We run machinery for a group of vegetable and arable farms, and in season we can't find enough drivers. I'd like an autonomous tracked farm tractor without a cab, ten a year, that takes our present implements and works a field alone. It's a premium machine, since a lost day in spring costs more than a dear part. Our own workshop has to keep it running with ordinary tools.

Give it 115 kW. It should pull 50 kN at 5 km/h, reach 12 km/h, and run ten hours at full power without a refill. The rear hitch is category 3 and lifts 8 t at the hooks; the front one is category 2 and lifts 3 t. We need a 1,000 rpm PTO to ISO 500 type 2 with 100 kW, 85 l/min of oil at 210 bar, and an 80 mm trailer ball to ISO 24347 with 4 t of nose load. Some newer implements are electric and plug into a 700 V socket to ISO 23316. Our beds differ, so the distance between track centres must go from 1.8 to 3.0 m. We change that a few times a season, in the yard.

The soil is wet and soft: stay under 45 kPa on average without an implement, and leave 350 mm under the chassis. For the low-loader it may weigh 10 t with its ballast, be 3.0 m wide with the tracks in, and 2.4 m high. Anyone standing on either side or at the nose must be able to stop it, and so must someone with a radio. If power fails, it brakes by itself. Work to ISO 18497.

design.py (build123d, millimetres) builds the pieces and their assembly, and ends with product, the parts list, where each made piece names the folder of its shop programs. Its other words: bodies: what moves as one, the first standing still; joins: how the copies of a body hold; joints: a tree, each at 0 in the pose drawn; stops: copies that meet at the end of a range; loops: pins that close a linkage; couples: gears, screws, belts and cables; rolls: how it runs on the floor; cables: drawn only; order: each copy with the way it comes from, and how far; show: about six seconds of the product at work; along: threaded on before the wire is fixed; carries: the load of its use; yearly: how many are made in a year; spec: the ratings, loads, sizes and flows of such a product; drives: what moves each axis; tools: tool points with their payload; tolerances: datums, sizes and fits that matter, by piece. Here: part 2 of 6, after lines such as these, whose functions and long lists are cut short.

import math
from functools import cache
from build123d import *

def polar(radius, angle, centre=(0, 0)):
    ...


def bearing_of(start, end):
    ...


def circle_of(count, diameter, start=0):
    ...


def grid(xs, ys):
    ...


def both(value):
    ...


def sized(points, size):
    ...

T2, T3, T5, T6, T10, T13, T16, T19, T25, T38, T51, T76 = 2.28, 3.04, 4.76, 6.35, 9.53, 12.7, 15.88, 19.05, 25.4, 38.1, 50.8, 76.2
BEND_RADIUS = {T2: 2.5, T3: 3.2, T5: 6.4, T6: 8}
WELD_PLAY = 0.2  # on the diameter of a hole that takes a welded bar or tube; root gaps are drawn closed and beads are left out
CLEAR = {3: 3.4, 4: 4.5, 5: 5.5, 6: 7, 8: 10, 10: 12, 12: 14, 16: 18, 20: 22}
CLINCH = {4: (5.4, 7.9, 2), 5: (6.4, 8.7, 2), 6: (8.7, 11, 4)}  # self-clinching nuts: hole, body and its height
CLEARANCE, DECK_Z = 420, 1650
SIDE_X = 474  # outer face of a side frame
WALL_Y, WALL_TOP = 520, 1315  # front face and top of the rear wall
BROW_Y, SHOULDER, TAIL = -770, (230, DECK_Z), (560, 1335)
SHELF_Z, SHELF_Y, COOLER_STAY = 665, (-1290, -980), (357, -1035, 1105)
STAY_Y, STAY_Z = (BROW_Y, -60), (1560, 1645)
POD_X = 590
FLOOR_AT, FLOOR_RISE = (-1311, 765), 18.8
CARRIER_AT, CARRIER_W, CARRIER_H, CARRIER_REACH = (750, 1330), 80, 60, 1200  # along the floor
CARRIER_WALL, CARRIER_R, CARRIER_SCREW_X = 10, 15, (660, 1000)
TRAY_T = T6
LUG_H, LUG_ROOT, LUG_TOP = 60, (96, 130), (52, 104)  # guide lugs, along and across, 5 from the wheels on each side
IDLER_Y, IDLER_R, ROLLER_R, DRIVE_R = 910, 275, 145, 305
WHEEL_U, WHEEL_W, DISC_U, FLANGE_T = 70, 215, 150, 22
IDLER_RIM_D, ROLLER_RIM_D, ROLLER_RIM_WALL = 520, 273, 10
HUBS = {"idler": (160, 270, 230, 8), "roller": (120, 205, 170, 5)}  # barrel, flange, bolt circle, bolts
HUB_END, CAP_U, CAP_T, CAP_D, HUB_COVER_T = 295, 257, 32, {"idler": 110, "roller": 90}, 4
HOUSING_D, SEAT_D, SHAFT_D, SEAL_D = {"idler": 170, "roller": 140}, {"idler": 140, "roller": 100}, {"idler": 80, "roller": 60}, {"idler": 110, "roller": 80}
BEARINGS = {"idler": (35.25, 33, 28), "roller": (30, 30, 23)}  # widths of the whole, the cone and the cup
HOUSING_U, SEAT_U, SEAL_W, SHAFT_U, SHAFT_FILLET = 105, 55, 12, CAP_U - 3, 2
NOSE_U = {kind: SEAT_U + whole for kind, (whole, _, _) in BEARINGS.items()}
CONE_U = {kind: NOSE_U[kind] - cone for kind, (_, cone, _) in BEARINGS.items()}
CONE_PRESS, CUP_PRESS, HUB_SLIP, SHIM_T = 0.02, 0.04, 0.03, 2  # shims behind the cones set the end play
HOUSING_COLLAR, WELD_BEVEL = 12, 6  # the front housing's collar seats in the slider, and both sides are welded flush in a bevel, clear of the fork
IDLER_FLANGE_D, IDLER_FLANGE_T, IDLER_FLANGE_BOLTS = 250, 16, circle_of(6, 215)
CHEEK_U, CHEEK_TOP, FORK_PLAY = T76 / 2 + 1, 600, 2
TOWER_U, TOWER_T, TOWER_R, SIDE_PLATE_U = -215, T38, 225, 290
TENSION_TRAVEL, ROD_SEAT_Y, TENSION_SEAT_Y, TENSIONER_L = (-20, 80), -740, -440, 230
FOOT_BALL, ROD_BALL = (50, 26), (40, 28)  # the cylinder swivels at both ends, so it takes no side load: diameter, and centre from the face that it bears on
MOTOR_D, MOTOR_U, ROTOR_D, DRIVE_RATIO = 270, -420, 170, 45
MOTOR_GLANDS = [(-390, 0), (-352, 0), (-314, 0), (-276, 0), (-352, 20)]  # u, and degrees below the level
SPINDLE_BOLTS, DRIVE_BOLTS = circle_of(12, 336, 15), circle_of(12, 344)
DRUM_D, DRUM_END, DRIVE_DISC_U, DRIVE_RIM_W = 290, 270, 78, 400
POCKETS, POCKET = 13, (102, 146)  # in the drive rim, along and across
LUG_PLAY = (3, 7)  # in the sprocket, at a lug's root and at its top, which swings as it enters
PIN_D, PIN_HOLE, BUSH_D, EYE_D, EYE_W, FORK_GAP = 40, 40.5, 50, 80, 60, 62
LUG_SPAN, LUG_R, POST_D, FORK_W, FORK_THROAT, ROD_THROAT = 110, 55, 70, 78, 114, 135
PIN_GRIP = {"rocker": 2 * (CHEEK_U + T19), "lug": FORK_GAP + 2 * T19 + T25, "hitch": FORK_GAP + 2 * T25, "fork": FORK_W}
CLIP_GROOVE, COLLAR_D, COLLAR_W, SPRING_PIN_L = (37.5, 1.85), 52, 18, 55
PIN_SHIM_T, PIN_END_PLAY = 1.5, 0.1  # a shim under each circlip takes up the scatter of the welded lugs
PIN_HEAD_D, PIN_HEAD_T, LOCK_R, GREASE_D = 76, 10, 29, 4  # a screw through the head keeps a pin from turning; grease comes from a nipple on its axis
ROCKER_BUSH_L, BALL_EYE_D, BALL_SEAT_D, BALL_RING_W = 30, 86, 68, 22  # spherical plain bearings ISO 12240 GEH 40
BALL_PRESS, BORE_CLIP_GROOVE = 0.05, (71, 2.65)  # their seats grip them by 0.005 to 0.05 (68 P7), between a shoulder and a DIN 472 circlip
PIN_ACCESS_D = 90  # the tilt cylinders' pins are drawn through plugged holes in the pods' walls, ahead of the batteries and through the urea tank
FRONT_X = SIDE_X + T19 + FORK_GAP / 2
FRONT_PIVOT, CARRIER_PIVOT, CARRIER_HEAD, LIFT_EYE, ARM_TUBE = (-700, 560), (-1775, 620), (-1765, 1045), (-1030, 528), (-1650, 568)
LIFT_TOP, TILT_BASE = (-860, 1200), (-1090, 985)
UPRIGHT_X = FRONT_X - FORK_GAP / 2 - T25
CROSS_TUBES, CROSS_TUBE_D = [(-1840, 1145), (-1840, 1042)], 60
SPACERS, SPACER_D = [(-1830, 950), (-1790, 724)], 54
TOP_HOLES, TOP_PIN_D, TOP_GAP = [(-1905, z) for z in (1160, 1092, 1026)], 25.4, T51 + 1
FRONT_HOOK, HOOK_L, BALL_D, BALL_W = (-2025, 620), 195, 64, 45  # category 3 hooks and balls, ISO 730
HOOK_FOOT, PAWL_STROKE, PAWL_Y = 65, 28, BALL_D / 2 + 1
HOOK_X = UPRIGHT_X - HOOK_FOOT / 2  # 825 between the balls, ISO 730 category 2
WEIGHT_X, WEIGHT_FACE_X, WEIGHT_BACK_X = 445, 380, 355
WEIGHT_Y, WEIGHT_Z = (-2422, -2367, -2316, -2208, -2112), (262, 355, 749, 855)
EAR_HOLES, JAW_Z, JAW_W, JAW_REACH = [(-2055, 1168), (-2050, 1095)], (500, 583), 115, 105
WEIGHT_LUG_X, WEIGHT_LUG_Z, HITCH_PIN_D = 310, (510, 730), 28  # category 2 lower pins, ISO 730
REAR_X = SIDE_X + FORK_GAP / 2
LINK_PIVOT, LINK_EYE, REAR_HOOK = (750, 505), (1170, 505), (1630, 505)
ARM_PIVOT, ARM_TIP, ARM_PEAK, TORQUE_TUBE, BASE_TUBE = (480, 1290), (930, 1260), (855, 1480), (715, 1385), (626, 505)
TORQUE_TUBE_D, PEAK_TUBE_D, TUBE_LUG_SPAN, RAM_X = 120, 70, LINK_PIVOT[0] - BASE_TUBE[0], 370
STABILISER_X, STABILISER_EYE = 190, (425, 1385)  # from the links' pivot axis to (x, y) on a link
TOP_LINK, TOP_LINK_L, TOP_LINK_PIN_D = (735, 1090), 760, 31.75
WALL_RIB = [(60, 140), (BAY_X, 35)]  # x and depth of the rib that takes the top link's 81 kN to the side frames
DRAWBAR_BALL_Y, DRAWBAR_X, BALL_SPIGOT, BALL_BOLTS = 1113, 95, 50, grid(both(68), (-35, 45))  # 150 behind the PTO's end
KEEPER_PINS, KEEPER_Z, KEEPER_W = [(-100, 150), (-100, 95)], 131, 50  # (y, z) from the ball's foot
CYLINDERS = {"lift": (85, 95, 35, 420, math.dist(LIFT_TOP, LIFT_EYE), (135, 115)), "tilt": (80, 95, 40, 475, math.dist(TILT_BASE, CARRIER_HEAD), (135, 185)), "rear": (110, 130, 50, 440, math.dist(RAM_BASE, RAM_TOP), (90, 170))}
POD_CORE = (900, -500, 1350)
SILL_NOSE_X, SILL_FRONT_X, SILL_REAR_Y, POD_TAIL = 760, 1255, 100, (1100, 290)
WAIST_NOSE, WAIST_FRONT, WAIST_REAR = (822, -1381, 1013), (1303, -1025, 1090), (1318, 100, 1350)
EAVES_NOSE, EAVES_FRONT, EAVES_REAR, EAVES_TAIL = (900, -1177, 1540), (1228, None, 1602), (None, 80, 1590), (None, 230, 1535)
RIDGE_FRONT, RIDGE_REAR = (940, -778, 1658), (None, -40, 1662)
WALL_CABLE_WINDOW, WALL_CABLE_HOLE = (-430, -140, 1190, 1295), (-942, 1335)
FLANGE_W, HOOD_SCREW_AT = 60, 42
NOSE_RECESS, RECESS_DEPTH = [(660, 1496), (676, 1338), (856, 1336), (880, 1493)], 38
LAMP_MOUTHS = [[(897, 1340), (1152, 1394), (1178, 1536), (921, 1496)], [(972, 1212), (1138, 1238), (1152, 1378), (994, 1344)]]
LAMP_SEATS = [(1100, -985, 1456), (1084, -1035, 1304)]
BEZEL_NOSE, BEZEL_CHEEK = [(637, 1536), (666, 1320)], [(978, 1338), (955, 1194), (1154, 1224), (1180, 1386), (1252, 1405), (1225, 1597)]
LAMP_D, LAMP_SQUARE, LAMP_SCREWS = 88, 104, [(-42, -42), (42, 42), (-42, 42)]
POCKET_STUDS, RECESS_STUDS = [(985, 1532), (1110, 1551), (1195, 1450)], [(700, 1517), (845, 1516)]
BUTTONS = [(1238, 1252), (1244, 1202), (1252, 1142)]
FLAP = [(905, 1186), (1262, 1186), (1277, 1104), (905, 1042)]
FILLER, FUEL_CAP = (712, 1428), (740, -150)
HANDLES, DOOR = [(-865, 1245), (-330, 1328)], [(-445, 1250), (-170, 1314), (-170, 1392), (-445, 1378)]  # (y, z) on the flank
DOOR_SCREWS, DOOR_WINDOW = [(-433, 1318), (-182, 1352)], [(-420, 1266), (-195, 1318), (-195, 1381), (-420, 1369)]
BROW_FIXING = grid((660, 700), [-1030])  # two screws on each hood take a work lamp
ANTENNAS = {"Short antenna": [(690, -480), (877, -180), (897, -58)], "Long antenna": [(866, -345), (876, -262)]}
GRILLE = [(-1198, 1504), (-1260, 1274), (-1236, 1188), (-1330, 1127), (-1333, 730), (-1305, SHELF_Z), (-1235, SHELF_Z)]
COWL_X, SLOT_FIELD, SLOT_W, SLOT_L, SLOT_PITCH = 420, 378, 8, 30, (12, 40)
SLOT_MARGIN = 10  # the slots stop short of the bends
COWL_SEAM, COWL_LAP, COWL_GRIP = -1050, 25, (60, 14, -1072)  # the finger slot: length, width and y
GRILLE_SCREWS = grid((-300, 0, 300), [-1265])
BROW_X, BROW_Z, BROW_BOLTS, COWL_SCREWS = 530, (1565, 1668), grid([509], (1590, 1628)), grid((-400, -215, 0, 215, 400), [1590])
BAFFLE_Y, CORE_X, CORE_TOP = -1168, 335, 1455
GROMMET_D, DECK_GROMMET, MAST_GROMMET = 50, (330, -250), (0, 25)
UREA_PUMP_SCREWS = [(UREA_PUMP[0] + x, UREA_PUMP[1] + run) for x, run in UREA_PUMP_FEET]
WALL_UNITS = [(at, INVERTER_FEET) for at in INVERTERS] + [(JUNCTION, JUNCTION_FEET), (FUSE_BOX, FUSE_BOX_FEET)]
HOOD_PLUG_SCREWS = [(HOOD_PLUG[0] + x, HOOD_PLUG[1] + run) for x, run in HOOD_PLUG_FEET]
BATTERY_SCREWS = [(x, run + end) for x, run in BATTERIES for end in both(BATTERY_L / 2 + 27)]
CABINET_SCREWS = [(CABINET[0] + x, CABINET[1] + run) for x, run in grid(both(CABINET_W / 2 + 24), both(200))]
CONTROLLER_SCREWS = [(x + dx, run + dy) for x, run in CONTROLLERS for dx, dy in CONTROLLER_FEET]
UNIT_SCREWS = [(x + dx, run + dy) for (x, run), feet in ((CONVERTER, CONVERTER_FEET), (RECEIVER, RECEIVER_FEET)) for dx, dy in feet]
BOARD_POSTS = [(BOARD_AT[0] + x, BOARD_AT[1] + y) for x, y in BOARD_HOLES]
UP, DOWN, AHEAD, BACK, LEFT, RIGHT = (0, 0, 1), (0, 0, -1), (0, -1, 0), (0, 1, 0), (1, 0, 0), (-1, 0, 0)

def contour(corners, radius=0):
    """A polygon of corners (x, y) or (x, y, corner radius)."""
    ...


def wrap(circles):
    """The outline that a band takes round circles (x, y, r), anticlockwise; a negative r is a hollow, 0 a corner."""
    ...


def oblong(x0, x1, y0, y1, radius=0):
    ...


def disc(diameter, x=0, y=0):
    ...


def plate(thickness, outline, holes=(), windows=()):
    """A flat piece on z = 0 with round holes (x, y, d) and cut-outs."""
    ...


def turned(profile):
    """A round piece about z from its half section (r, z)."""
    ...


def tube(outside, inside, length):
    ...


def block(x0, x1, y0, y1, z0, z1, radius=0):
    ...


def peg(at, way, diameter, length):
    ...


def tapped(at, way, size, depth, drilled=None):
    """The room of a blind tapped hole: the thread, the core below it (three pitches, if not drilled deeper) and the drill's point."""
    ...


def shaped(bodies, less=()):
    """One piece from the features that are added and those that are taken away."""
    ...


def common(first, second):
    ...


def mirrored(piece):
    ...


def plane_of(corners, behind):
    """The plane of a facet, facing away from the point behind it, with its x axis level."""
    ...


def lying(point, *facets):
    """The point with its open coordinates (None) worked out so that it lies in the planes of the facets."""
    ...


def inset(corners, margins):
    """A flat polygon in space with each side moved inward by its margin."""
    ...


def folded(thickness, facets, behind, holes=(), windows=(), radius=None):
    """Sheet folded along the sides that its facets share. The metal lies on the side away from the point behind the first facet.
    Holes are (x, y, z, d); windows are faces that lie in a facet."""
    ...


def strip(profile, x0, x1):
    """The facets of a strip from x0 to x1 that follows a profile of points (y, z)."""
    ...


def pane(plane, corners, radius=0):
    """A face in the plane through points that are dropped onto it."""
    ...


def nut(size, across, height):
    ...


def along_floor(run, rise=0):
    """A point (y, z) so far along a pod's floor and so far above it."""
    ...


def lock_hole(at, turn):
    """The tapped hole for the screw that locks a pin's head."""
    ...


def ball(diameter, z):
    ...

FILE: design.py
def make_tension_socket():
    (across, back), end = ROD_BALL, TENSION_SEAT_Y - ROD_SEAT_Y
    return shaped([peg((0, 0, end), DOWN, 56, back + 8), peg((0, 0, end), UP, 20, 32)], [ball(across + 0.1, end - back)])


def make_accumulator():
    return turned([(0, -15), (10, -15), (10, 0), (22, 0), (22, 30), (72, 45, 40), (72, 190, 50), (14, 200), (14, 220), (0, 220)])

def housing(kind, outside, flange=()):
    """The cups are pressed in from both ends."""
    seat, r = (SEAT_D[kind] - CUP_PRESS) / 2, outside / 2
    half = [(SEAT_D[kind] / 2 - 5, SEAT_U), (seat, SEAT_U), (seat, HOUSING_U - 1), (seat + 1, HOUSING_U), (r - 1, HOUSING_U), (r, HOUSING_U - 1)]
    return turned([*half, *flange, *((x, -u) for x, u in half[::-1])])


def make_axle_housing():
    """Its seats are bored after it is welded into the rocker."""
    return housing("roller", HOUSING_D["roller"])


def make_front_idler_housing():
    """Its seats are bored after it is welded into the slider."""
    r, face = HOUSING_D["idler"] / 2, T76 / 2
    return housing("idler", 2 * r, [(r, face), (r + WELD_BEVEL, face - WELD_BEVEL), (r + WELD_BEVEL, face - HOUSING_COLLAR), (r, face - HOUSING_COLLAR)])


def make_rear_idler_housing():
    r, face = (HOUSING_D["idler"] - HUB_SLIP) / 2, CHEEK_U + T19
    flange = [(r, face + IDLER_FLANGE_T), (IDLER_FLANGE_D / 2, face + IDLER_FLANGE_T), (IDLER_FLANGE_D / 2, face), (r, face)]
    return shaped([housing("idler", 2 * r, flange)], [peg((x, y, face), UP, CLEAR[16], IDLER_FLANGE_T) for x, y in IDLER_FLANGE_BOLTS])


def make_housing_ring():
    """Screwed to the inner cheek, it carries the rear housing's inner end"""
    r, rim, t = HOUSING_D["idler"] / 2, IDLER_FLANGE_D / 2, IDLER_FLANGE_T
    ring = turned([(r, 1), (r + 1, 0), (rim - 1, 0), (rim, 1), (rim, t - 1), (rim - 1, t), (r + 1, t), (r, t - 1)])
    return shaped([ring], [peg((x, y, 0), UP, CLEAR[16], t) for x, y in IDLER_FLANGE_BOLTS])


def shaft(kind):
    r, slip, nose, shoulder = (SHAFT_D[kind] + CONE_PRESS) / 2, (SHAFT_D[kind] - HUB_SLIP) / 2, NOSE_U[kind], CONE_U[kind] - SHIM_T
    half = [(0, SHAFT_U), (slip - 1, SHAFT_U), (slip, SHAFT_U - 1), (slip, nose), (r, nose - 1), (r, shoulder, SHAFT_FILLET), (SHAFT_D[kind] / 2 + 5, shoulder)]
    return shaped([turned(half + [(x, -u, *fillet) for x, u, *fillet in half[::-1]])], [tapped((0, 0, s * SHAFT_U), (0, 0, -s), 20, 42) for s in (1, -1)])


def make_axle_shaft():
    return shaft("roller")


def make_idler_shaft():
    return shaft("idler")


def bearing_shim(kind):
    return tube(SHAFT_D[kind] + 25, SHAFT_D[kind] + 5, SHIM_T)


def bearing_cup(kind):
    r, end = SEAT_D[kind] / 2, SEAT_U + BEARINGS[kind][2]
    return turned([(r - 7, SEAT_U), (r, SEAT_U), (r, end), (r - 3, end)])


def bearing_cone(kind):
    r, bore, cup = SEAT_D[kind] / 2, SHAFT_D[kind] / 2, BEARINGS[kind][2]
    return turned([(bore, CONE_U[kind]), (r - 7.1 + 4 * (CONE_U[kind] - SEAT_U) / cup, CONE_U[kind]), (r - 3.1, SEAT_U + cup), (SEAL_D[kind] / 2 + 2, NOSE_U[kind]), (bore, NOSE_U[kind])])


def axle_seal(kind):
    """Drawn free: the hub spreads its lip, and the housing squeezes its jacket."""
    inner, outer, start = SEAL_D[kind] / 2 - 0.4, SEAT_D[kind] / 2 + 0.2, HOUSING_U - 1 - SEAL_W
    return turned([(inner, start + 3), (inner + 3, start + 3), (inner + 3, start + SEAL_W - 3), (outer - 2, start + SEAL_W - 3), (outer - 2, start), (outer, start), (outer, start + SEAL_W), (inner, start + SEAL_W)])


def hub(kind):
    barrel, flange, circle, bolts = HUBS[kind]
    r, lip, nose, back, recess = SHAFT_D[kind] / 2, SEAL_D[kind] / 2, NOSE_U[kind], DISC_U - FLANGE_T, CAP_D[kind] / 2 + 2
    outside = [(lip - 2, nose), (lip, nose + 4), (lip, HOUSING_U + 5), (lip + 18, back), (flange / 2 - 1, back), (flange / 2, back + 1), (flange / 2, DISC_U), (barrel / 2, DISC_U), (barrel / 2, HUB_END - 4), (barrel / 2 - 4, HUB_END)]
    inside = [(recess + 1, HUB_END), (recess, HUB_END - 1), (recess, CAP_U), (r + 2, CAP_U), (r + 2, nose + 100), (r, nose + 98), (r, nose + 1), (r + 1, nose)]
    return shaped([turned(outside + inside)], [peg((x, y, back), UP, 16, FLANGE_T) for x, y in circle_of(bolts, circle)])


def make_idler_hub():
    return hub("idler")


def make_roller_hub():
    return hub("roller")


def cap(kind):
    r = CAP_D[kind] / 2
    return turned([(11, 0), (r, 0), (r, CAP_T - 2), (r - 2, CAP_T), (16.5, CAP_T), (16.5, CAP_T - 20), (11, CAP_T - 20)])


def make_axle_cap():
    return cap("roller")


def make_idler_cap():
    return cap("idler")


def hub_cover(kind):
    """Drawn free: the hub squeezes its rubber jacket."""
    r, skin = CAP_D[kind] / 2 + 2.2, HUB_COVER_T - 1.5
    return turned([(0, skin), (r - 1.5, skin), (r - 1.5, 0), (r, 0), (r, HUB_COVER_T, 1), (0, HUB_COVER_T)])


def tyre(radius, rim):
    """Vulcanised onto its rim in one piece."""
    return turned([(rim / 2, 0), (radius, 0, 3), (radius, WHEEL_W, 3), (rim / 2, WHEEL_W)])


def make_idler_rim():
    return tube(IDLER_RIM_D, IDLER_RIM_D - 2 * T10, WHEEL_W)


def make_idler_disc():
    barrel, _, circle, bolts = HUBS["idler"]
    windows = [Rot(0, 0, 360 * (k + 0.5) / bolts) * contour([(155, -24), (222, -50), (222, 50), (155, 24)], 16) for k in range(bolts)]
    return plate(T13, disc(IDLER_RIM_D - 2 * T10 - WELD_PLAY), [(0, 0, barrel + 0.6), *sized(circle_of(bolts, circle), CLEAR[16])], windows)


def make_idler_tyre():
    return tyre(IDLER_R, IDLER_RIM_D)


def make_roller_rim():
    return tube(ROLLER_RIM_D, ROLLER_RIM_D - 2 * ROLLER_RIM_WALL, WHEEL_W)


def make_roller_disc():
    barrel, _, circle, bolts = HUBS["roller"]
    return plate(T13, disc(ROLLER_RIM_D - 2 * ROLLER_RIM_WALL - WELD_PLAY), [(0, 0, barrel + 0.6), *sized(circle_of(bolts, circle), CLEAR[16])])


def make_roller_tyre():
    return tyre(ROLLER_R, ROLLER_RIM_D)


def make_drive_spindle():
    r = MOTOR_D / 2
    body = turned([(r - 20, TOWER_U - TOWER_T), (r + 4.8, TOWER_U - TOWER_T), (r + 4.8, TOWER_U), (190, TOWER_U), (190, TOWER_U + 28), (r + 15, TOWER_U + 32), (r + 15, -45), (110, -45), (110, 110), (24, 110), (24, -35), (100, -35), (100, -60), (r - 20, -60)])
    return shaped([body], [peg((x, y, TOWER_U), UP, 16, 32) for x, y in SPINDLE_BOLTS])


def make_track_motor():
    r, end = MOTOR_D / 2, TOWER_U - TOWER_T
    body = turned([(0, MOTOR_U), (r, MOTOR_U, 14), (r, end), (r - 20, end), (r - 20, -125), (ROTOR_D / 2 + 1, -125), (ROTOR_D / 2 + 1, MOTOR_U + 45), (20.1, MOTOR_U + 45), (20.1, MOTOR_U + 15), (0, MOTOR_U + 15)])
    return shaped([body, *(Rot(0, 0, hand * turn) * peg((-r + 10, 0, u), RIGHT, 34, 13) for u, turn in MOTOR_GLANDS for hand in {1, -1 if turn else 1})])


def make_track_brake():
    return tube(MOTOR_D - 40, 40.4, 55)


def make_track_rotor():
    return turned([(0, MOTOR_U + 17), (20, MOTOR_U + 17), (20, MOTOR_U + 50), (ROTOR_D / 2, MOTOR_U + 50), (ROTOR_D / 2, -135), (20, -135), (20, 120), (26, 120), (26, 230), (0, 230)])


def make_drive_drum():
    r, back = DRUM_D / 2, DRIVE_DISC_U - 28
    body = turned([(110.1, -44.5), (r + 5, -44.5), (r + 5, back), (194, back), (194, DRIVE_DISC_U), (r, DRIVE_DISC_U), (r, DRUM_END, 8), (70, DRUM_END), (66, DRUM_END + 6), (0, DRUM_END + 6), (0, 232), (26.5, 232), (26.5, 112), (110.1, 112)])
    heads = [peg((x, y, DRUM_END), UP, 16, 8) for x, y in circle_of(14, DRUM_D - 44) + circle_of(2, 170, 90)]
    return shaped([body, *heads], [peg((x, y, back), UP, 16, 28) for x, y in DRIVE_BOLTS])


def make_drive_disc():
    return plate(T19, disc(2 * (DRIVE_R - T13) - WELD_PLAY), [(0, 0, DRUM_D + 0.6), *sized(DRIVE_BOLTS, CLEAR[16]), *sized(circle_of(POCKETS, 470), 44)])


def make_drive_ring():
    return plate(T19, disc(2 * (DRIVE_R - T13) - WELD_PLAY), [(0, 0, 460)])


def make_drive_sprocket():
    """Its teeth stand under the lands of the rim, and bear on the flanks of the belt's lugs near the root"""
    root, top, floor = LUG_ROOT[0] / 2 + LUG_PLAY[0], LUG_TOP[0] / 2 + LUG_PLAY[1], DRIVE_R - LUG_H - 3
    gap = contour([(-root, DRIVE_R), (-top, floor, 5), (top, floor, 5), (root, DRIVE_R)])
    return plate(T76, disc(2 * (DRIVE_R - T13) - WELD_PLAY), [(0, 0, 420)], [Rot(0, 0, (k + 0.5) * 360 / POCKETS) * gap for k in range(POCKETS)])


def make_drive_rim():
    """The belt's lugs pass through the pockets."""
    along, across = POCKET
    opening = math.degrees(along / (DRIVE_R - T13 / 2))
    pocket = Solid.revolve(Plane.XZ * oblong(DRIVE_R - 20, DRIVE_R + 5, *(DRIVE_RIM_W / 2 + u for u in both(across / 2))), opening, Axis.Z)
    return shaped([tube(2 * DRIVE_R, 2 * (DRIVE_R - T13), DRIVE_RIM_W)], [Rot(0, 0, 90 + (k + 0.5) * 360 / POCKETS - opening / 2) * pocket for k in range(POCKETS)])


def greased(body, face, way, depth):
    """The nipple's thread in that face, the channel behind it, and the cross hole to the bush."""
    return shaped([body], [tapped((0, 0, face), (0, 0, way), 8, 8, depth + 4), peg((0, 0, face + way * depth), BACK, GREASE_D, PIN_D)])


def pin(grip):
    """Headed, with a groove for a DIN 471 circlip."""
    r, head, groove, start = PIN_D / 2 - 0.025, PIN_HEAD_D / 2, CLIP_GROOVE[0] / 2, -PIN_GRIP[grip] - PIN_SHIM_T - PIN_END_PLAY
    end = start - 6
    body = turned([(0, end), (r - 1, end), (r, end + 1), (r, start - CLIP_GROOVE[1]), (groove, start - CLIP_GROOVE[1]), (groove, start), (r, start), (r, 0), (head, 0), (head, PIN_HEAD_T - 1), (head - 1, PIN_HEAD_T), (0, PIN_HEAD_T)])
    return shaped([greased(body, PIN_HEAD_T, -1, PIN_HEAD_T + round(PIN_GRIP[grip] / 2))], [peg((LOCK_R, 0, 0), UP, 9, PIN_HEAD_T)])


def make_grease_nipple():
    return shaped([turned([(0, -5.5), (4, -5.5), (4, 0), (2.8, 0), (2.8, 6), (3.25, 8), (2, 10.5), (0, 10.5)]), plate(3, contour(circle_of(6, 10.4)))])


def make_rocker_pin():
    return pin("rocker")


def make_hitch_pin():
    return pin("hitch")


def make_lug_pin():
    return pin("lug")


def make_fork_pin():
    return pin("fork")


def make_pin_shim():
    return tube(50, PIN_D + 0.1, PIN_SHIM_T)


def make_circlip():
    return plate(1.75, disc(46), [(0, 0, CLIP_GROOVE[0])], [oblong(0, 30, -2, 2)])


def make_carrier_pin():
    r, length = PIN_D / 2 - 0.025, PIN_GRIP["hitch"] + COLLAR_W + 3
    body = turned([(0, 0), (r - 2, 0), (r, 2), (r, length - 2), (r - 2, length), (0, length)])
    return shaped([greased(body, 0, 1, round(PIN_GRIP["hitch"] / 2))], [peg((-30, 0, PIN_GRIP["hitch"] + COLLAR_W - 9), LEFT, 8, 60)])


def make_pin_collar():
    return shaped([tube(COLLAR_D, PIN_HOLE, COLLAR_W)], [peg((-30, 0, COLLAR_W - 9), LEFT, 8, 60)])


def make_spring_pin():
    return tube(8, 5, SPRING_PIN_L)


def bush(length):
    return tube(BUSH_D + 0.06, PIN_D + 0.05, length)


def ball_joint(width):
    """A spherical plain bearing about its middle, as wide as its inner ring and spacers; drawn as one piece"""
    return shaped([Pos(0, 0, -BALL_RING_W / 2) * tube(BALL_SEAT_D, PIN_D + 0.05, BALL_RING_W), Pos(0, 0, -width / 2) * tube(47, PIN_D + 0.05, width), Pos(0, 0, -15) * tube(54, PIN_D + 0.05, 30)])


def make_ball_eye():
    r, seat, shoulder, groove = BALL_EYE_D / 2, (BALL_SEAT_D - BALL_PRESS) / 2, (T38 - BALL_RING_W) / 2, BORE_CLIP_GROOVE[0] / 2
    low, high, lip = shoulder + BALL_RING_W, shoulder + BALL_RING_W + BORE_CLIP_GROOVE[1], BALL_SEAT_D / 2 - 2.5
    return turned([(lip, 0), (r - 1, 0), (r, 1), (r, T38 - 1), (r - 1, T38), (seat + 1, T38), (seat, T38 - 1), (seat, high), (groove, high), (groove, low), (seat, low), (seat, shoulder), (lip, shoulder)])


def make_bore_circlip():
    return plate(2.5, disc(BORE_CLIP_GROOVE[0]), [(0, 0, 59)], [oblong(0, 40, -6, 6)])


def make_pivot_eye():
    r = BUSH_D / 2
    return turned([(r, 1), (r + 1, 0), (EYE_D / 2 - 1, 0), (EYE_D / 2, 1), (EYE_D / 2, EYE_W - 1), (EYE_D / 2 - 1, EYE_W), (r + 1, EYE_W), (r, EYE_W - 1)])


def make_pivot_lug():
    return plate(T19, wrap([(0, 0, LUG_R), (LUG_SPAN, 0, LUG_R)]), [(0, 0, PIN_HOLE), lock_hole((0, 0), 0), (LUG_SPAN, 0, POST_D + WELD_PLAY)])


def make_rear_lug():
    return plate(T25, wrap([(0, 0, LUG_R), (LUG_SPAN, 0, LUG_R)]), [(0, 0, PIN_HOLE), lock_hole((0, 0), 0), (LUG_SPAN, 0, POST_D + WELD_PLAY)])


def make_lug_post():
    return tube(POST_D, 0, 120)


def barrel(kind, valve_at):
    """The fixed half of a cylinder along z from its pin, with the load-holding valve on its +y side."""
    bore, outside, rod, length, _, stroke = CYLINDERS[kind]
    r, floor = outside / 2, length - 80 - sum(stroke)
    body = turned([(0, 66), (r, 66, 4), (r, length, 4), (rod / 2 + 0.1, length), (rod / 2 + 0.1, length - 40), (bore / 2, length - 40), (bore / 2, floor), (0, floor)])
    eye = [peg((-EYE_W / 2, 0, 0), LEFT, EYE_D, EYE_W), block(*both(EYE_W / 2 - 3), -28, 28, 0, 70)]
    valve = [block(-28, 28, r - 4, r + 62, valve_at, valve_at + 105, 4), peg((0, r + 62, valve_at + 75), BACK, 28, 26), peg((0, r + 35, valve_at + 105), UP, 26, 24), peg((0, r + 4, 90), UP, 14, length - 140)]
    return shaped([body, *eye, *valve], [peg((-50, 0, 0), LEFT, PIN_D + 0.1, 100)])


def fork(at, way, width=FORK_W, gap=T38 + 2, throat=FORK_THROAT):
    """A clevis round the pin at z = at, open toward way (1 or -1): its metal and its hollows."""
    low, high = sorted((at, at - way * (throat + 22)))
    mouth = sorted((at + way * 50, at - way * throat))
    return [peg((-width / 2, 0, at), LEFT, 76, width), block(*both(width / 2), -38, 38, low, high)], [block(*both(gap / 2), -50, 50, *mouth), peg((-width, 0, at), LEFT, PIN_D + 0.1, 2 * width), peg((-width, 0, at - way * LOCK_R), LEFT, 8, 2 * width)]


def ram(kind, forked=False):
    bore, _, rod, length, pins, stroke = CYLINDERS[kind]
    piston = length - 40 - stroke[1]
    body = turned([(0, piston - 40), (bore / 2 - 0.1, piston - 40), (bore / 2 - 0.1, piston), (rod / 2, piston), (rod / 2, pins - 25), (0, pins - 25)])
    end, hollows = fork(pins, 1) if forked else ([peg((-EYE_W / 2, 0, pins), LEFT, EYE_D, EYE_W)], [peg((-50, 0, pins), LEFT, PIN_D + 0.1, 100)])
    return shaped([body, *end], hollows)


def make_lift_barrel():
    return barrel("lift", 120)


def make_lift_ram():
    return ram("lift", True)


def make_tilt_barrel():
    """With the port block at the gland, the unions of the pipe that leads to it, and a grease hole in the top of its eye."""
    _, outside, _, length, *_ = CYLINDERS["tilt"]
    unions = [Pos(0, outside / 2 + 14, z) * plate(18, contour(circle_of(6, 26))) for z in (length - 80, length - 112)]
    return shaped([barrel("tilt", 250), block(-15, 15, outside / 2 - 4, outside / 2 + 38, length - 62, length - 30, 3), *unions], [peg((0, EYE_D / 2, 0), AHEAD, 8, 8), peg((0, 0, 0), BACK, GREASE_D, EYE_D / 2)])


def make_tilt_ram():
    return ram("tilt")


def make_rear_barrel():
    return barrel("rear", 130)


def make_rear_ram():
    return ram("rear")


def make_front_arm():
    outline = wrap([(*CARRIER_PIVOT, 62), (-1270, 1220, 800), (*FRONT_PIVOT, 62), (*LIFT_EYE, 66), (-1300, 1150, -610)])
    return plate(T38, outline, [*sized([CARRIER_PIVOT, FRONT_PIVOT], EYE_D + WELD_PLAY), (*LIFT_EYE, BALL_EYE_D + WELD_PLAY), (*ARM_TUBE, CROSS_TUBE_D + WELD_PLAY)])


def make_arm_tube():
    return tube(CROSS_TUBE_D, CROSS_TUBE_D - 20, 2 * FRONT_X + T38)


def upright(foot):
    holes = [*sized([CARRIER_PIVOT, CARRIER_HEAD], PIN_HOLE), *sized(SPACERS, SPACER_D + WELD_PLAY)]
    return plate(T25, wrap([*foot, (*CARRIER_PIVOT, 55), (*CARRIER_HEAD, 50), (*SPACERS[0], 50)]), holes)


def make_outer_upright():
    return upright([])


def make_inner_upright():
    return upright([(-1905, 725, -55), (-1925, 640, 20), (-1925, 585, 20)])


def make_upright_spacer():
    return tube(SPACER_D, SPACER_D - 16, FORK_GAP + 2 * T25)


def make_head_plate():
    outline = wrap([(*SPACERS[0], 44), (*CROSS_TUBES[0], 44), (*CROSS_TUBES[1], 44)])
    return plate(T25, outline, [*sized(CROSS_TUBES, CROSS_TUBE_D + WELD_PLAY), (*SPACERS[0], SPACER_D - 16)])


def make_cross_tube():
    return tube(CROSS_TUBE_D, CROSS_TUBE_D - 24, 2 * UPRIGHT_X)


def make_top_bracket():
    outline = wrap([(*TOP_HOLES[2], 28), (*CROSS_TUBES[1], 45), (*CROSS_TUBES[0], 45), (*TOP_HOLES[0], 28)])
    return plate(T19, outline, [*sized(CROSS_TUBES, CROSS_TUBE_D + WELD_PLAY), *sized(TOP_HOLES, TOP_PIN_D + 0.4)])


def make_hook():
    """The jaw opens upward round the origin; the shank points to +x."""
    jaw, top = BALL_D / 2 + 0.5, PAWL_Y + 55
    outline = contour([(-66, 30, 12), (-66, -76, 62), (40, -76, 60), (95, -55, 40), (HOOK_L, -55), (HOOK_L, PAWL_Y), (125, PAWL_Y, 10), (125, top, 20), (jaw, top, 10), (jaw, -jaw, jaw), (-jaw, -jaw, jaw), (-jaw, 30, 8)])
    body = [Pos(0, 0, -BALL_W / 2) * plate(BALL_W, outline), block(110, HOOK_L, -55, PAWL_Y, *both(HOOK_FOOT / 2))]
    return shaped(body, [block(0, 112, PAWL_Y, PAWL_Y + 32, -14.1, 14.1), block(50, 62 + PAWL_STROKE, PAWL_Y, top, -6.1, 6.1)])


def make_hook_pawl():
    """The ball pushes it back on its way in, and its spring shuts it again; the knob draws it open."""
    low, high = PAWL_Y + 0.1, PAWL_Y + 31.9
    bolt = Pos(0, 0, -14) * plate(28, contour([(5, low), (80, low), (80, high), (25, high), (5, low + 3)]))
    return shaped([bolt, block(50, 62, low, PAWL_Y + 60, -6, 6), block(35, 77, PAWL_Y + 55.2, PAWL_Y + 72, -20, 20, 6)])


def make_hook_ball():
    with BuildPart() as part:
        Sphere(BALL_D / 2)
        Box(BALL_D, BALL_D, BALL_W, mode=Mode.INTERSECT)
        Hole(HITCH_PIN_D / 2 + 0.2)
    return part.part


def make_top_strap():
    return plate(T51, wrap([(*EAR_HOLES[0], 30), (*TOP_HOLES[0], 30)]), sized([EAR_HOLES[0], TOP_HOLES[0]], TOP_PIN_D + 0.4))


def make_strap_shim():
    return tube(37, 26, TOP_GAP - T51)


def link_pin(diameter):
    grip = TOP_GAP + 2 * T19
    return shaped([turned([(0, -grip - 28), (12, -grip - 28), (12, -grip + 1), (diameter / 2, -grip + 1), (diameter / 2, 0), (0, 0)]), plate(12, contour(circle_of(6, diameter + 16)))])


def make_top_pin():
    return link_pin(TOP_PIN_D)


def make_top_link_pin():
    return link_pin(TOP_LINK_PIN_D)


def make_linch_pin():
    """The stem lies along z; the ring folds down beyond the end of the pin that it keeps."""
    return shaped([peg((0, 0, -24), UP, 10.8, 44), block(-5.4, 20, -7, 7, 17, 29, 2), Plane((17, 0, -2), z_dir=LEFT) * tube(58, 51, 3)])


def weight_corners():
    """The shell's section at the middle, and the corner facets' upper and lower ends at the side, all as (y, z)."""
    (face, corner, top, side, back), (floor, chin, brow, roof) = WEIGHT_Y, WEIGHT_Z
    middle = [(back, roof), (top, roof), (face, brow), (face, chin), (top, floor), (back, floor)]
    share_of = (corner - face) / (top - face)
    return middle, (corner, brow + share_of * (roof - brow)), (corner, chin - share_of * (chin - floor))


def make_weight_shell():
    (face, _, _, side, back), (middle, high, low) = WEIGHT_Y, weight_corners()
    across = lambda half: [(x, y, z) for x, y, z in half] + [(-x, y, z) for x, y, z in half[::-1]]
    lid = lambda k, j: across([(WEIGHT_BACK_X, *middle[k]), (WEIGHT_X, side, middle[k][1]), (WEIGHT_X, *middle[j])])
    slope = lambda k, corner, j: across([(WEIGHT_FACE_X, *middle[k]), (WEIGHT_X, *corner), (WEIGHT_X, *middle[j])])
    front = across([(WEIGHT_FACE_X, *middle[2]), (WEIGHT_FACE_X, *middle[3])])
    slots = [Plane.XZ.offset(-face) * Pos(0, z + T16 / 2) * oblong(*both((JAW_W + WELD_PLAY) / 2), *both((T16 + WELD_PLAY) / 2)) for z in JAW_Z]
    return folded(T3, [front, slope(2, high, 1), slope(3, low, 4), lid(0, 1), lid(5, 4)], (0, side, WEIGHT_Z[1]), windows=slots)


def make_weight_end():
    (face, _, top, side, back), (floor, chin, brow, roof), (_, high, low) = WEIGHT_Y, WEIGHT_Z, weight_corners()
    flank = [(WEIGHT_X, *p) for p in (high, (top, roof), (side, roof), (side, floor), (top, floor), low)]
    front = [flank[0], flank[5], (WEIGHT_FACE_X, face, chin), (WEIGHT_FACE_X, face, brow)]
    rear = [flank[2], flank[3], (WEIGHT_BACK_X, back, floor), (WEIGHT_BACK_X, back, roof)]
    return folded(T3, [flank, front, rear], (0, side, chin))


def make_right_weight_end():
    return mirrored(make_weight_end())


def make_weight_back():
    slots = [Pos(x, sum(WEIGHT_LUG_Z) / 2) * oblong(*both((T25 + WELD_PLAY) / 2), *both((WEIGHT_LUG_Z[1] - WEIGHT_LUG_Z[0] + WELD_PLAY) / 2)) for x in both(WEIGHT_LUG_X + T25 / 2)]
    return plate(T10, oblong(*both(WEIGHT_BACK_X), WEIGHT_Z[0], WEIGHT_Z[3]), [(x, 760, 100) for x in both(180)], slots)


def make_weight_filling():
    (face, corner, _, side, back), middle = WEIGHT_Y, weight_corners()[0]
    plan = [(WEIGHT_FACE_X, face), (WEIGHT_X, corner), (WEIGHT_X, side), (WEIGHT_BACK_X, back)]
    section = Solid.extrude(Plane.YZ.offset(-WEIGHT_X - 5) * contour(middle, BEND_RADIUS[T3]), (2 * WEIGHT_X + 10, 0, 0))
    filling = common(section, plate(1000, contour(plan + [(-x, y) for x, y in plan[::-1]], BEND_RADIUS[T3])))
    return shaped([filling], [block(s * WEIGHT_LUG_X, s * (WEIGHT_LUG_X + T25), face, back, *WEIGHT_LUG_Z) for s in (1, -1)] + [block(*both(JAW_W / 2), face, back, z, z + T16) for z in JAW_Z])


def make_weight_ear():
    back = WEIGHT_Y[4] + T10
    return plate(T19, wrap([(back, 640, 0), (back + 75, 700, 10), (*EAR_HOLES[0], 36), (back, WEIGHT_Z[3], 0)]), sized(EAR_HOLES, TOP_PIN_D + 0.4))


def make_weight_lug():
    """It runs through the filling to the front face"""
    face, back, (low, high) = WEIGHT_Y[0], WEIGHT_Y[4] + T10, WEIGHT_LUG_Z
    return plate(T25, wrap([(face, low, 0), (back, low, 0), (*FRONT_HOOK, 45), (back, high, 0), (face, high, 0)]), [(*FRONT_HOOK, PIN_HOLE)])


def make_weight_pin():
    """One bar through both lugs, with a lower pin at each end. Its cross holes stand upright, on the neutral axis when it tows."""
    shoulder, r = HOOK_X - BALL_W / 2, HITCH_PIN_D / 2
    keeper = shoulder + BALL_W + 5.6
    half = [(0, keeper + 15), (r - 3, keeper + 15), (r, keeper + 12), (r, shoulder), (PIN_D / 2, shoulder)]
    return shaped([turned(half + [(x, -u) for x, u in half[::-1]])], [peg((0, -30, u), BACK, d, 60) for u, d in ((-keeper, 11), (keeper, 11), (WEIGHT_LUG_X - COLLAR_W + 9, 8))])


def make_towing_jaw():
    """It runs through the filling to the back plate"""
    half, tail = JAW_W / 2, WEIGHT_Y[4] - WEIGHT_Y[0] + T3
    return plate(T16, wrap([(-half, tail, 0), (-half, 0, 0), (0, 48 - JAW_REACH, 48), (half, 0, 0), (half, tail, 0)]), [(0, 48 - JAW_REACH, 34)])


def make_lower_link():
    end, z = REAR_HOOK[0] - HOOK_L, REAR_HOOK[1]
    return plate(T38, wrap([(*LINK_PIVOT, 62), (*LINK_EYE, 80), (end, z - 55, 0), (end, z + 33, 0), (LINK_EYE[0], z + 1, 80)]), sized([LINK_PIVOT, LINK_EYE], BALL_EYE_D + WELD_PLAY))


def make_stabiliser_lug():
    (x, y), face = STABILISER_EYE, REAR_X - T38 / 2
    return plate(T38, wrap([(face, y - 110, 0), (face, REAR_HOOK[0] - HOOK_L, 0), (x, y, 42)]), [(x, y, PIN_HOLE)])


def stabiliser_axis():
    """From the end of the cranked eye to the fork's pin, as (x, y)."""
    return (STABILISER_X, LINK_PIVOT[0] + 70), STABILISER_EYE

def make_stabiliser():
    """A turnbuckle along z, from a cranked ball end to a fork."""
    start, end = stabiliser_axis()
    length, crank = math.dist(start, end), Rot(90 - bearing_of(start, end), 0, 0)
    body = turned([(0, 0), (18, 0), (18, 120), (27, 125), (27, length - 205), (18, length - 200), (18, length - 110), (0, length - 110)])
    clevis, hollows = fork(length, 1)
    eye = [crank * part for part in (peg((0, -EYE_W / 2, -70), BACK, 54, EYE_W), peg((0, -18, -70), BACK, EYE_D, 36), block(-22, 22, -18, 18, -70, 12))]
    return shaped([body, *clevis, *eye, Pos(0, 0, 100) * nut(20, 55, 18)], [*hollows, crank * peg((0, -50, -70), BACK, PIN_D + 0.1, 100)])


def make_lift_arm():
    holes = [(*ARM_PIVOT, EYE_D + WELD_PLAY), (*ARM_TIP, BALL_EYE_D + WELD_PLAY), (*ARM_PEAK, PEAK_TUBE_D + WELD_PLAY), (*TORQUE_TUBE, TORQUE_TUBE_D + WELD_PLAY)]
    return plate(T38, wrap([(*ARM_PIVOT, 68), (*ARM_TIP, 62), (*ARM_PEAK, 58), (*TORQUE_TUBE, 88)]), holes, [contour([(785, 1295), (870, 1320), (845, 1405)], 18)])


def make_torque_tube():
    return tube(TORQUE_TUBE_D, TORQUE_TUBE_D - 30, 2 * REAR_X + T38)


def make_peak_tube():
    return tube(PEAK_TUBE_D, PEAK_TUBE_D - 16, 2 * REAR_X + T38)


def make_base_tube():
    return tube(TORQUE_TUBE_D, TORQUE_TUBE_D - 30, 2 * SIDE_X)


def make_tube_lug():
    return plate(T25, wrap([(0, 0, 82), (TUBE_LUG_SPAN, 0, 48)]), [(0, 0, TORQUE_TUBE_D + WELD_PLAY), (TUBE_LUG_SPAN, 0, PIN_HOLE), lock_hole((TUBE_LUG_SPAN, 0), 180)])


def make_lift_rod():
    length = math.dist(ARM_TIP, LINK_EYE)
    (top, top_hollows), (foot, foot_hollows) = (fork(at, way, PIN_GRIP["hitch"], FORK_GAP, ROD_THROAT) for at, way in ((0, -1), (length, 1)))
    body = turned([(0, 140), (18, 140), (18, 220), (27, 220), (27, 380), (33, 390), (33, length - 170), (22, length - 160), (22, length - 140), (0, length - 140)])
    return shaped([body, *top, *foot, Pos(0, 0, 196) * nut(20, 55, 22)], top_hollows + foot_hollows)


def make_link_bracket():
    (y, z), wall = TOP_LINK, WALL_Y + T19
    return plate(T19, wrap([(wall, z - 68, 0), (y + 85, z - 52, 20), (y, z, 50), (wall, z + 80, 0)]), [(y, z, TOP_LINK_PIN_D + 0.4)], [oblong(wall - 1, wall + WALL_RIB[0][1], z - (T38 + WELD_PLAY) / 2, z + (T38 + WELD_PLAY) / 2)])


def make_link_rest():
    return plate(T19, oblong(*both(TOP_GAP / 2), 0, 40))


def make_top_link():
    body = turned([(0, 25), (20, 25), (20, 170), (32, 180), (32, TOP_LINK_L - 180), (20, TOP_LINK_L - 170), (20, TOP_LINK_L - 25), (0, TOP_LINK_L - 25)])
    eyes = [peg((-25, 0, z), LEFT, 76, 50) for z in (0, TOP_LINK_L)]
    return shaped([body, *eyes, peg((-90, 0, TOP_LINK_L / 2), LEFT, 14, 180)], [peg((-30, 0, z), LEFT, TOP_LINK_PIN_D + 0.25, 60) for z in (0, TOP_LINK_L)])


def make_drawbar_cheek():
    (y, z), low, wall, end = BASE_TUBE, CLEARANCE, WALL_Y + T19, DRAWBAR_BALL_Y + 85
    return plate(T19, contour([(wall, low), (end, low, 5), (end, low + 45, 10), (y + 150, z + 78, 100), (wall, z + 78)]), [(y, z, TORQUE_TUBE_D + WELD_PLAY)])


def make_drawbar():
    return plate(T25, oblong(*both(DRAWBAR_X), BASE_TUBE[0] + 75, DRAWBAR_BALL_Y + 80), [(0, DRAWBAR_BALL_Y, BALL_SPIGOT + 0.5), *((x, DRAWBAR_BALL_Y + y, 20) for x, y in BALL_BOLTS)])


def make_drawbar_ball():
    """80 mm ball, ISO 24347. A spigot under it takes the pull, and two ears hold the keeper."""
    ears = [block(s * (KEEPER_W / 2 + 0.5), s * (KEEPER_W / 2 + 20), -135, -70, 10, 175) for s in (1, -1)]
    with BuildPart() as part:
        add([plate(22, oblong(-92, 92, -135, 70, 20), sized(BALL_BOLTS, CLEAR[20])), peg((0, 0, 0), UP, 58, 60), peg((0, 0, 0), DOWN, BALL_SPIGOT, 22), *ears])
        with Locations((0, 0, 75)):
            Sphere(40)
        add([peg((-60, y, z), LEFT, 22.2, 120) for y, z in KEEPER_PINS], mode=Mode.SUBTRACT)
    return part.part


def make_ball_keeper():
    """It lies over the trailer's socket; with the lower pin drawn it swings up on the upper one."""
    outline = contour([(-128, 72, 15), (-72, 72, 15), (-72, KEEPER_Z, 10), (28, KEEPER_Z, 4), (28, KEEPER_Z + 24, 12), (-72, 176, 30), (-128, 176, 25)])
    return shaped([Solid.extrude(Plane.YZ.offset(-KEEPER_W / 2) * outline, (KEEPER_W, 0, 0))], [peg((-60, y, z), LEFT, 22.2, 120) for y, z in KEEPER_PINS])


def make_keeper_pin():
    """With its head and its linch pin."""
    grip = KEEPER_W / 2 + 20.2
    return shaped([peg((0, 0, -grip - 14), UP, 22, 2 * grip + 14), peg((0, 0, grip), UP, 32, 8), peg((-20, 0, -grip - 3.2), LEFT, 6, 40)])


@cache
def pod():
    """The corners and facets of the left pod."""
    floor = [(x, *along_floor(run)) for x, run in ((POD_X, 0), (POD_X + 100, 0), (POD_X, 100))]
    inner = lambda p: (POD_X, *p[1:])
    sill = [floor[0], (SILL_NOSE_X, *FLOOR_AT)]
    sill.append(lying((SILL_FRONT_X, None, None), floor, [sill[1], WAIST_NOSE, WAIST_FRONT]))
    sill += [lying((None, SILL_REAR_Y, None), floor, [sill[2], WAIST_FRONT, WAIST_REAR]), lying((*POD_TAIL, None), floor), lying((POD_X, POD_TAIL[1], None), floor)]
    waist = [inner(WAIST_NOSE), WAIST_NOSE, WAIST_FRONT, WAIST_REAR, *sill[4:]]
    eaves = [inner(EAVES_NOSE), EAVES_NOSE, lying(EAVES_FRONT, [WAIST_NOSE, WAIST_FRONT, EAVES_NOSE])]
    eaves.append(lying(EAVES_REAR, [WAIST_FRONT, WAIST_REAR, eaves[2]]))
    eaves.append(lying(EAVES_TAIL, [WAIST_REAR, sill[4], eaves[3]]))
    eaves.append(inner(eaves[4]))
    ridge = [RIDGE_FRONT, lying(RIDGE_REAR, [eaves[2], eaves[3], RIDGE_FRONT])]
    band = [[waist[k], waist[k + 1], eaves[k + 1], eaves[k]] for k in range(5)]
    skirt = [[sill[k], sill[k + 1], waist[k + 1], waist[k]] for k in range(3)] + [[sill[3], sill[4], waist[3]]]
    crown = [eaves[1], *ridge, eaves[4]]
    roof = [[inner(a), a, b, inner(b)] for a, b in zip(crown, crown[1:])]
    shoulder = [[eaves[1], eaves[2], ridge[0]], [eaves[2], eaves[3], ridge[1], ridge[0]], [eaves[3], eaves[4], ridge[1]]]
    wall = [sill[0], waist[0], *map(inner, crown), sill[5]]
    return {"band": band, "skirt": skirt, "roof": roof, "shoulder": shoulder, "wall": wall, "floor": sill}


def facet(ring, k):
    return plane_of(pod()[ring][k], POD_CORE)


def on_band(k, points):
    """Points on a facet of the band: (x, z) on the nose and cheek, (y, z) on the flank."""
    return [lying((None, a, z) if k == 2 else (a, None, z), pod()["band"][k]) for a, z in points]


def on_roof(points, k=1):
    return [lying((x, y, None), pod()["roof"][k]) for x, y in points]


def roof_screws():
    return on_roof(grid([POD_X + HOOD_SCREW_AT], (-720, -410, -100)))


def along_sill(share_of, rise):
    front, rear = (Vector(p) for p in pod()["floor"][2:4])
    return front + (rear - front) * share_of + facet("skirt", 2).z_dir.cross(rear - front).normalized() * rise


def sill_screws():
    return [tuple(along_sill(share_of, HOOD_SCREW_AT)) for share_of in (0.08, 0.5, 0.92)]


def handle_screws():
    flank = facet("band", 2)
    return [tuple(Vector(at) + flank.x_dir * way * reach) for at, reach in zip(on_band(2, HANDLES), (70, 45)) for way in (1, -1)]


def flap_screws():
    return on_band(1, [(930, 1120), (1245, 1148)])


def lamp_windows(lift=0):
    nose, cheek = facet("band", 0).offset(lift), facet("band", 1).offset(lift)
    return [pane(nose, on_band(0, NOSE_RECESS), 3), *(pane(cheek, on_band(1, mouth), 3) for mouth in LAMP_MOUTHS)]


def pod_band(holes, windows=()):
    fixings = sized(on_band(1, POCKET_STUDS) + on_band(0, RECESS_STUDS), 4) + sized(handle_screws()[:2] + on_band(2, DOOR_SCREWS), CLINCH[5][0])
    return folded(T2, pod()["band"], POD_CORE, fixings + holes, [*lamp_windows(), pane(facet("band", 2), on_band(2, DOOR_WINDOW), 10), *windows])


def make_left_pod_band():
    return pod_band(sized(on_band(1, BUTTONS), 22.5))


def make_right_pod_band():
    return mirrored(pod_band(sized(flap_screws(), CLINCH[5][0]), [pane(facet("band", 1), on_band(1, [(960, 1168), (1215, 1168), (1222, 1112), (960, 1070)]), 10)]))


def make_left_pod_skirt():
    return folded(T2, pod()["skirt"], POD_CORE, sized(sill_screws(), 9))


def make_right_pod_skirt():
    return mirrored(make_left_pod_skirt())


def pod_roof(holes):
    return folded(T2, pod()["roof"], POD_CORE, sized(roof_screws(), 9) + sized(on_roof(BROW_FIXING, 0), CLINCH[5][0]) + holes)


def make_left_pod_roof():
    return pod_roof(sized(on_roof(sum(ANTENNAS.values(), [])), 12.5))


def make_right_pod_roof():
    return mirrored(pod_roof(sized(on_roof([FUEL_CAP]), 64)))


def make_left_pod_shoulder():
    return folded(T2, pod()["shoulder"], POD_CORE)


def make_right_pod_shoulder():
    return mirrored(make_left_pod_shoulder())


def on_floor(points, rise=0):
    """Points (x, run) on a pod's floor."""
    return [(x, *along_floor(run, rise)) for x, run in points]


def stay_screws():
    return [(POD_X, y + T19 / 2, STAY_Z[0] + 25) for y in STAY_Y]


def pod_tray(holes, windows=()):
    """The pod's inner wall and floor, with a flange for the hood at the roof and at the sill"""
    wall = inset(pod()["wall"], [1.5, 1.5, 3, 0, 3, 3, 0])
    _, nose, front, rear, tail, _ = inset(pod()["floor"], [3, 2.5, 0, 2.5, 3, 0])
    sill, across = (rear - front).normalized(), Vector(FLANGE_W, 0, 0)
    front, rear, rise = front + sill * 20, rear - sill * 20, facet("skirt", 2).z_dir.cross(sill) * FLANGE_W
    first, last = wall[0] + Vector(0, *polar(3, FLOOR_RISE)), wall[6] - Vector(0, *polar(3, FLOOR_RISE))
    wall[0], wall[6] = first, last
    facets = [wall, [first, nose, front, rear, tail, last], [wall[3], wall[4], wall[4] + across, wall[3] + across], [front, rear, rear + rise, front + rise]]
    fixings = sized(roof_screws() + sill_screws(), 6) + sized(stay_screws() + on_floor(grid(CARRIER_SCREW_X, CARRIER_AT)), CLEAR[10])
    return folded(TRAY_T, facets, (0, 0, 0), [*fixings, *holes, (POD_X, *WALL_CABLE_HOLE, GROMMET_D), (POD_X, *TILT_BASE, PIN_ACCESS_D)], windows)


def make_left_pod_tray():
    wall = [(POD_X, y + dy, z + dz) for (y, z), feet in WALL_UNITS for dy, dz in feet]
    return pod_tray(sized(wall + on_floor(CABINET_SCREWS + BATTERY_SCREWS + CONTROLLER_SCREWS + HOOD_PLUG_SCREWS + UNIT_SCREWS), 6) + sized(on_floor(BOARD_POSTS), 4), [Plane.YZ.offset(POD_X) * oblong(*WALL_CABLE_WINDOW, 30)])


def make_right_pod_tray():
    return mirrored(pod_tray(sized(on_floor(strap_screws("fuel") + strap_screws("urea")), CLEAR[6]) + sized(on_floor(UREA_PUMP_SCREWS), 6)))


def make_left_lamp_bezel():
    nose, cheek = facet("band", 0).offset(T2), facet("band", 1).offset(T2)
    planes = [[p.origin, p.origin + p.x_dir, p.origin + p.y_dir] for p in (nose, cheek)]
    crease = [lying((None, None, z), *planes) for _, z in BEZEL_NOSE]
    lift = lambda plane, points: [Vector(p).project_to_plane(plane) for p in points]
    return folded(T3, [[*lift(nose, on_band(0, BEZEL_NOSE)), *crease[::-1]], [*crease, *lift(cheek, on_band(1, BEZEL_CHEEK))]], POD_CORE, windows=lamp_windows(T2), radius=BEND_RADIUS[T2] + T2)


def make_right_lamp_bezel():
    return mirrored(make_left_lamp_bezel())


def grown(corners, margin):
    return Wire.make_polygon(inset(corners, [-m for m in margin] if isinstance(margin, list) else [-margin] * len(corners)))


def nose_recess(holes):
    mouth, inward = on_band(0, NOSE_RECESS), -facet("band", 0).z_dir
    floor = [Vector(p) + inward * RECESS_DEPTH for p in inset(mouth, [8] * 4)]
    shell = Solid.make_loft([grown(mouth, 3), grown([p + inward * 3 for p in floor], 3)], True)
    flange = Solid.extrude(Face(grown(mouth, [10, 10, 8, 32])), inward * 6)
    room = Solid.make_loft([Wire.make_polygon(mouth), Wire.make_polygon(floor)], True)
    return shaped([shell, flange], [room, *(peg(at, inward, CLEAR[4], 6) for at in on_band(0, RECESS_STUDS)), *holes])


def make_left_nose_recess():
    return nose_recess([])


def filler_frame():
    nose = facet("band", 0)
    return Plane(Vector(on_band(0, [FILLER])[0]) - nose.z_dir * RECESS_DEPTH + Vector(22, 0, 0), nose.x_dir, nose.z_dir)


def make_right_nose_recess():
    return mirrored(nose_recess([filler_frame() * peg((0, 0, -10), UP, 52, 20)]))


def make_left_lamp_pocket():
    inward, bodies, rooms = -facet("band", 1).z_dir, [], []
    mouths = [on_band(1, mouth) for mouth in LAMP_MOUTHS]
    for mouth, (x, y, z), reach in zip(mouths, LAMP_SEATS, (95, 54)):
        seat = [Vector(x + dx, y, z + dz) for dx, dz in ((-reach, -52), (52, -52), (52, 52), (-reach, 52))]
        bodies += [Solid.make_loft([grown(mouth, 5), grown(seat, 5)], True), Solid.extrude(Face(grown(seat, 5)), (0, 9, 0))]
        rooms += [Solid.make_loft([Wire.make_polygon(mouth), Wire.make_polygon(seat)], True), peg((x, y, z), BACK, LAMP_D + 1, 9), *(peg((x + dx, y + 9, z + dz), AHEAD, 2.7, 9) for dx, dz in LAMP_SCREWS)]
    upper, lower = mouths
    flange = Solid.extrude(Face(grown([lower[0], lower[1], on_band(1, [(1196, 1445)])[0], upper[2], upper[3], upper[0]], [7, 10, 12, 30, 7, 7])), inward * 6)
    return shaped([flange, *bodies], [*rooms, *(peg(at, inward, CLEAR[4], 6) for at in on_band(1, POCKET_STUDS))])


def make_right_lamp_pocket():
    return mirrored(make_left_lamp_pocket())


def make_headlamp():
    """90 mm module; z = 0 is the face of its flange."""
    r = LAMP_D / 2
    body = turned([(0, -48), (r - 12, -48), (r - 4, -4), (r, -4), (r, 26), (r - 7, 26), (r - 7, 22), (r - 10, 22), (20, 38, 40), (0, 38)])
    return shaped([body, Pos(0, 0, -4) * plate(4, oblong(*both(LAMP_SQUARE / 2), *both(LAMP_SQUARE / 2), 8), sized(LAMP_SCREWS, 4))])


def make_lamp_screw():
    return turned([(0, -13), (1.75, -13), (1.75, 0), (3.5, 0), (3.5, 2.6, 1), (0, 2.6)])


def make_push_button():
    return turned([(0, -45), (11, -45), (11, 0), (15, 0), (15, 16), (13, 20), (5, 20), (5, 17), (0, 17)])


def make_stop_button():
    return turned([(0, -45), (11, -45), (11, 0), (17, 0), (17, 14), (12, 14), (12, 24), (21, 24), (21, 38, 7), (0, 40)])


def handle(length, height, reach):
    body = plate(12, oblong(*both(length / 2), *both(height / 2), 14), sized(grid(both(reach), [0]), CLEAR[5]))
    return shaped([body], [block(*both(reach - 14), *sorted((way * 5, way * (height / 2 - 10))), 3, 12, 6) for way in (1, -1)])


def make_hood_handle():
    return handle(165, 118, 70)


def make_door_handle():
    return handle(112, 62, 45)


def skin_plate(k, corners, screws, nuts=(), flip=1):
    """A flat panel that lies on a facet of the band, drawn in that facet's plane."""
    flat = lambda points: [(flip * p.X, p.Y) for p in (facet("band", k).to_local_coords(Vector(q)) for q in points)]
    return plate(T2, contour(flat(on_band(k, corners)), 4), sized(flat(screws), CLEAR[5]) + sized(flat(nuts), CLINCH[5][0]))


def make_left_service_door():
    return skin_plate(2, DOOR, on_band(2, DOOR_SCREWS), handle_screws()[2:])


def make_right_service_door():
    return skin_plate(2, DOOR, on_band(2, DOOR_SCREWS), handle_screws()[2:], -1)


def make_service_flap():
    return skin_plate(1, FLAP, flap_screws(), flip=-1)


def antenna(height, top):
    return turned([(0, -14), (6, -14), (6, 0), (10, 0), (10, 6), (7.5, 12), (top, 0.7 * height), (top, height, 2), (0, height)])


def make_short_antenna():
    return antenna(135, 5)


def make_long_antenna():
    return antenna(180, 3.5)


def make_grille():
    facets, slots = strip(GRILLE, *both(COWL_X)), []
    columns = int(SLOT_FIELD // SLOT_PITCH[0])
    slot = oblong(*both(SLOT_W / 2), *both(SLOT_L / 2))
    for corners, start, end in zip(facets[:4], GRILLE, GRILLE[1:]):
        plane, length = plane_of(corners, (0, 0, 1100)), math.dist(start, end)
        plane, rows = plane.shift_origin(Vector(0, (start[0] + end[0]) / 2, (start[1] + end[1]) / 2)), int((length - SLOT_L - 2 * SLOT_MARGIN) // (SLOT_PITCH[1] / 2)) + 1
        slots += [plane * Pos(i * SLOT_PITCH[0], (j - (rows - 1) / 2) * SLOT_PITCH[1] / 2) * slot for j in range(rows) for i in range(-columns, columns + 1) if (i + j) % 2]
    return folded(T2, facets, (0, 0, 1100), [(x, y, SHELF_Z, CLEAR[8]) for x, y in GRILLE_SCREWS], slots)


def cowl_rear():
    return BROW_Y - T6, BROW_Z[0] - 5


def under_cowl(y):
    """The point of the cowl's top at y."""
    (front, low), (rear, high) = GRILLE[0], cowl_rear()
    return y, low + (y - front) * (high - low) / (rear - front)


def make_cowl_side():
    low = SHELF_Z + T13 + 3
    return plate(T3, contour([*GRILLE[:6], (-1155, SHELF_Z), (-1150, low), (COWL_SEAM, low), under_cowl(COWL_SEAM)]))


def make_cowl_wing():
    """It laps behind the cowl's side; the cooler's stay passes through its notch."""
    front, rear, low, (_, y, z) = COWL_SEAM - COWL_LAP, cowl_rear()[0] - 15, SHELF_Z + T13 + 3, COOLER_STAY
    notch = [(-905, z - 36, 5), (y - 6, z - 36, 5), (y - 6, z + 36, 5), (-905, z + 36, 5)]
    return plate(T3, contour([under_cowl(front), (front, low), (-1000, low, 30), (-905, 900, 30), *notch, (-905, 1250, 30), (rear, 1350, 30), under_cowl(rear)]))


def make_cowl_top():
    (rear, high), (length, width, y), inside = cowl_rear(), COWL_GRIP, (0, -1000, 1000)
    facets = strip([GRILLE[0], (rear, high), (rear, high + 48)], *both(COWL_X))
    slot = plane_of(facets[0], inside).shift_origin(Vector(0, *under_cowl(y))) * oblong(*both(length / 2), *both(width / 2), 5)
    return folded(T2, facets, inside, [(x, rear, z, CLEAR[6]) for x, z in COWL_SCREWS], [slot])


def make_cooler_baffle():
    """Shuts the gap between cooler and cowl, so that hot air can't turn back"""
    low, high = SHELF_Z + T13 + 25, GRILLE[0][1] + 3
    half = [(CORE_X, CORE_TOP, 10), (CORE_X, low), (COWL_X, low), (COWL_X, high)]
    return plate(T2, contour(half + [(-x, *rest) for x, *rest in half[::-1]]))


def make_brow_beam():
    low, high = BROW_Z
    half = [(450, low), (470, low - 14, 10), (BROW_X, low - 14, 14), (BROW_X, high, 8)]
    return plate(T6, contour(half + [(-x, *rest) for x, *rest in half[::-1]]), [*sized(COWL_SCREWS, 6), *((s * x, z, CLEAR[12]) for s in (1, -1) for x, z in BROW_BOLTS)])


def deck_tail():
    return plane_of(strip([SHOULDER, TAIL], *both(SIDE_X))[0], (0, 0, 0)).shift_origin(Vector(0, (SHOULDER[0] + TAIL[0]) / 2, (SHOULDER[1] + TAIL[1]) / 2))
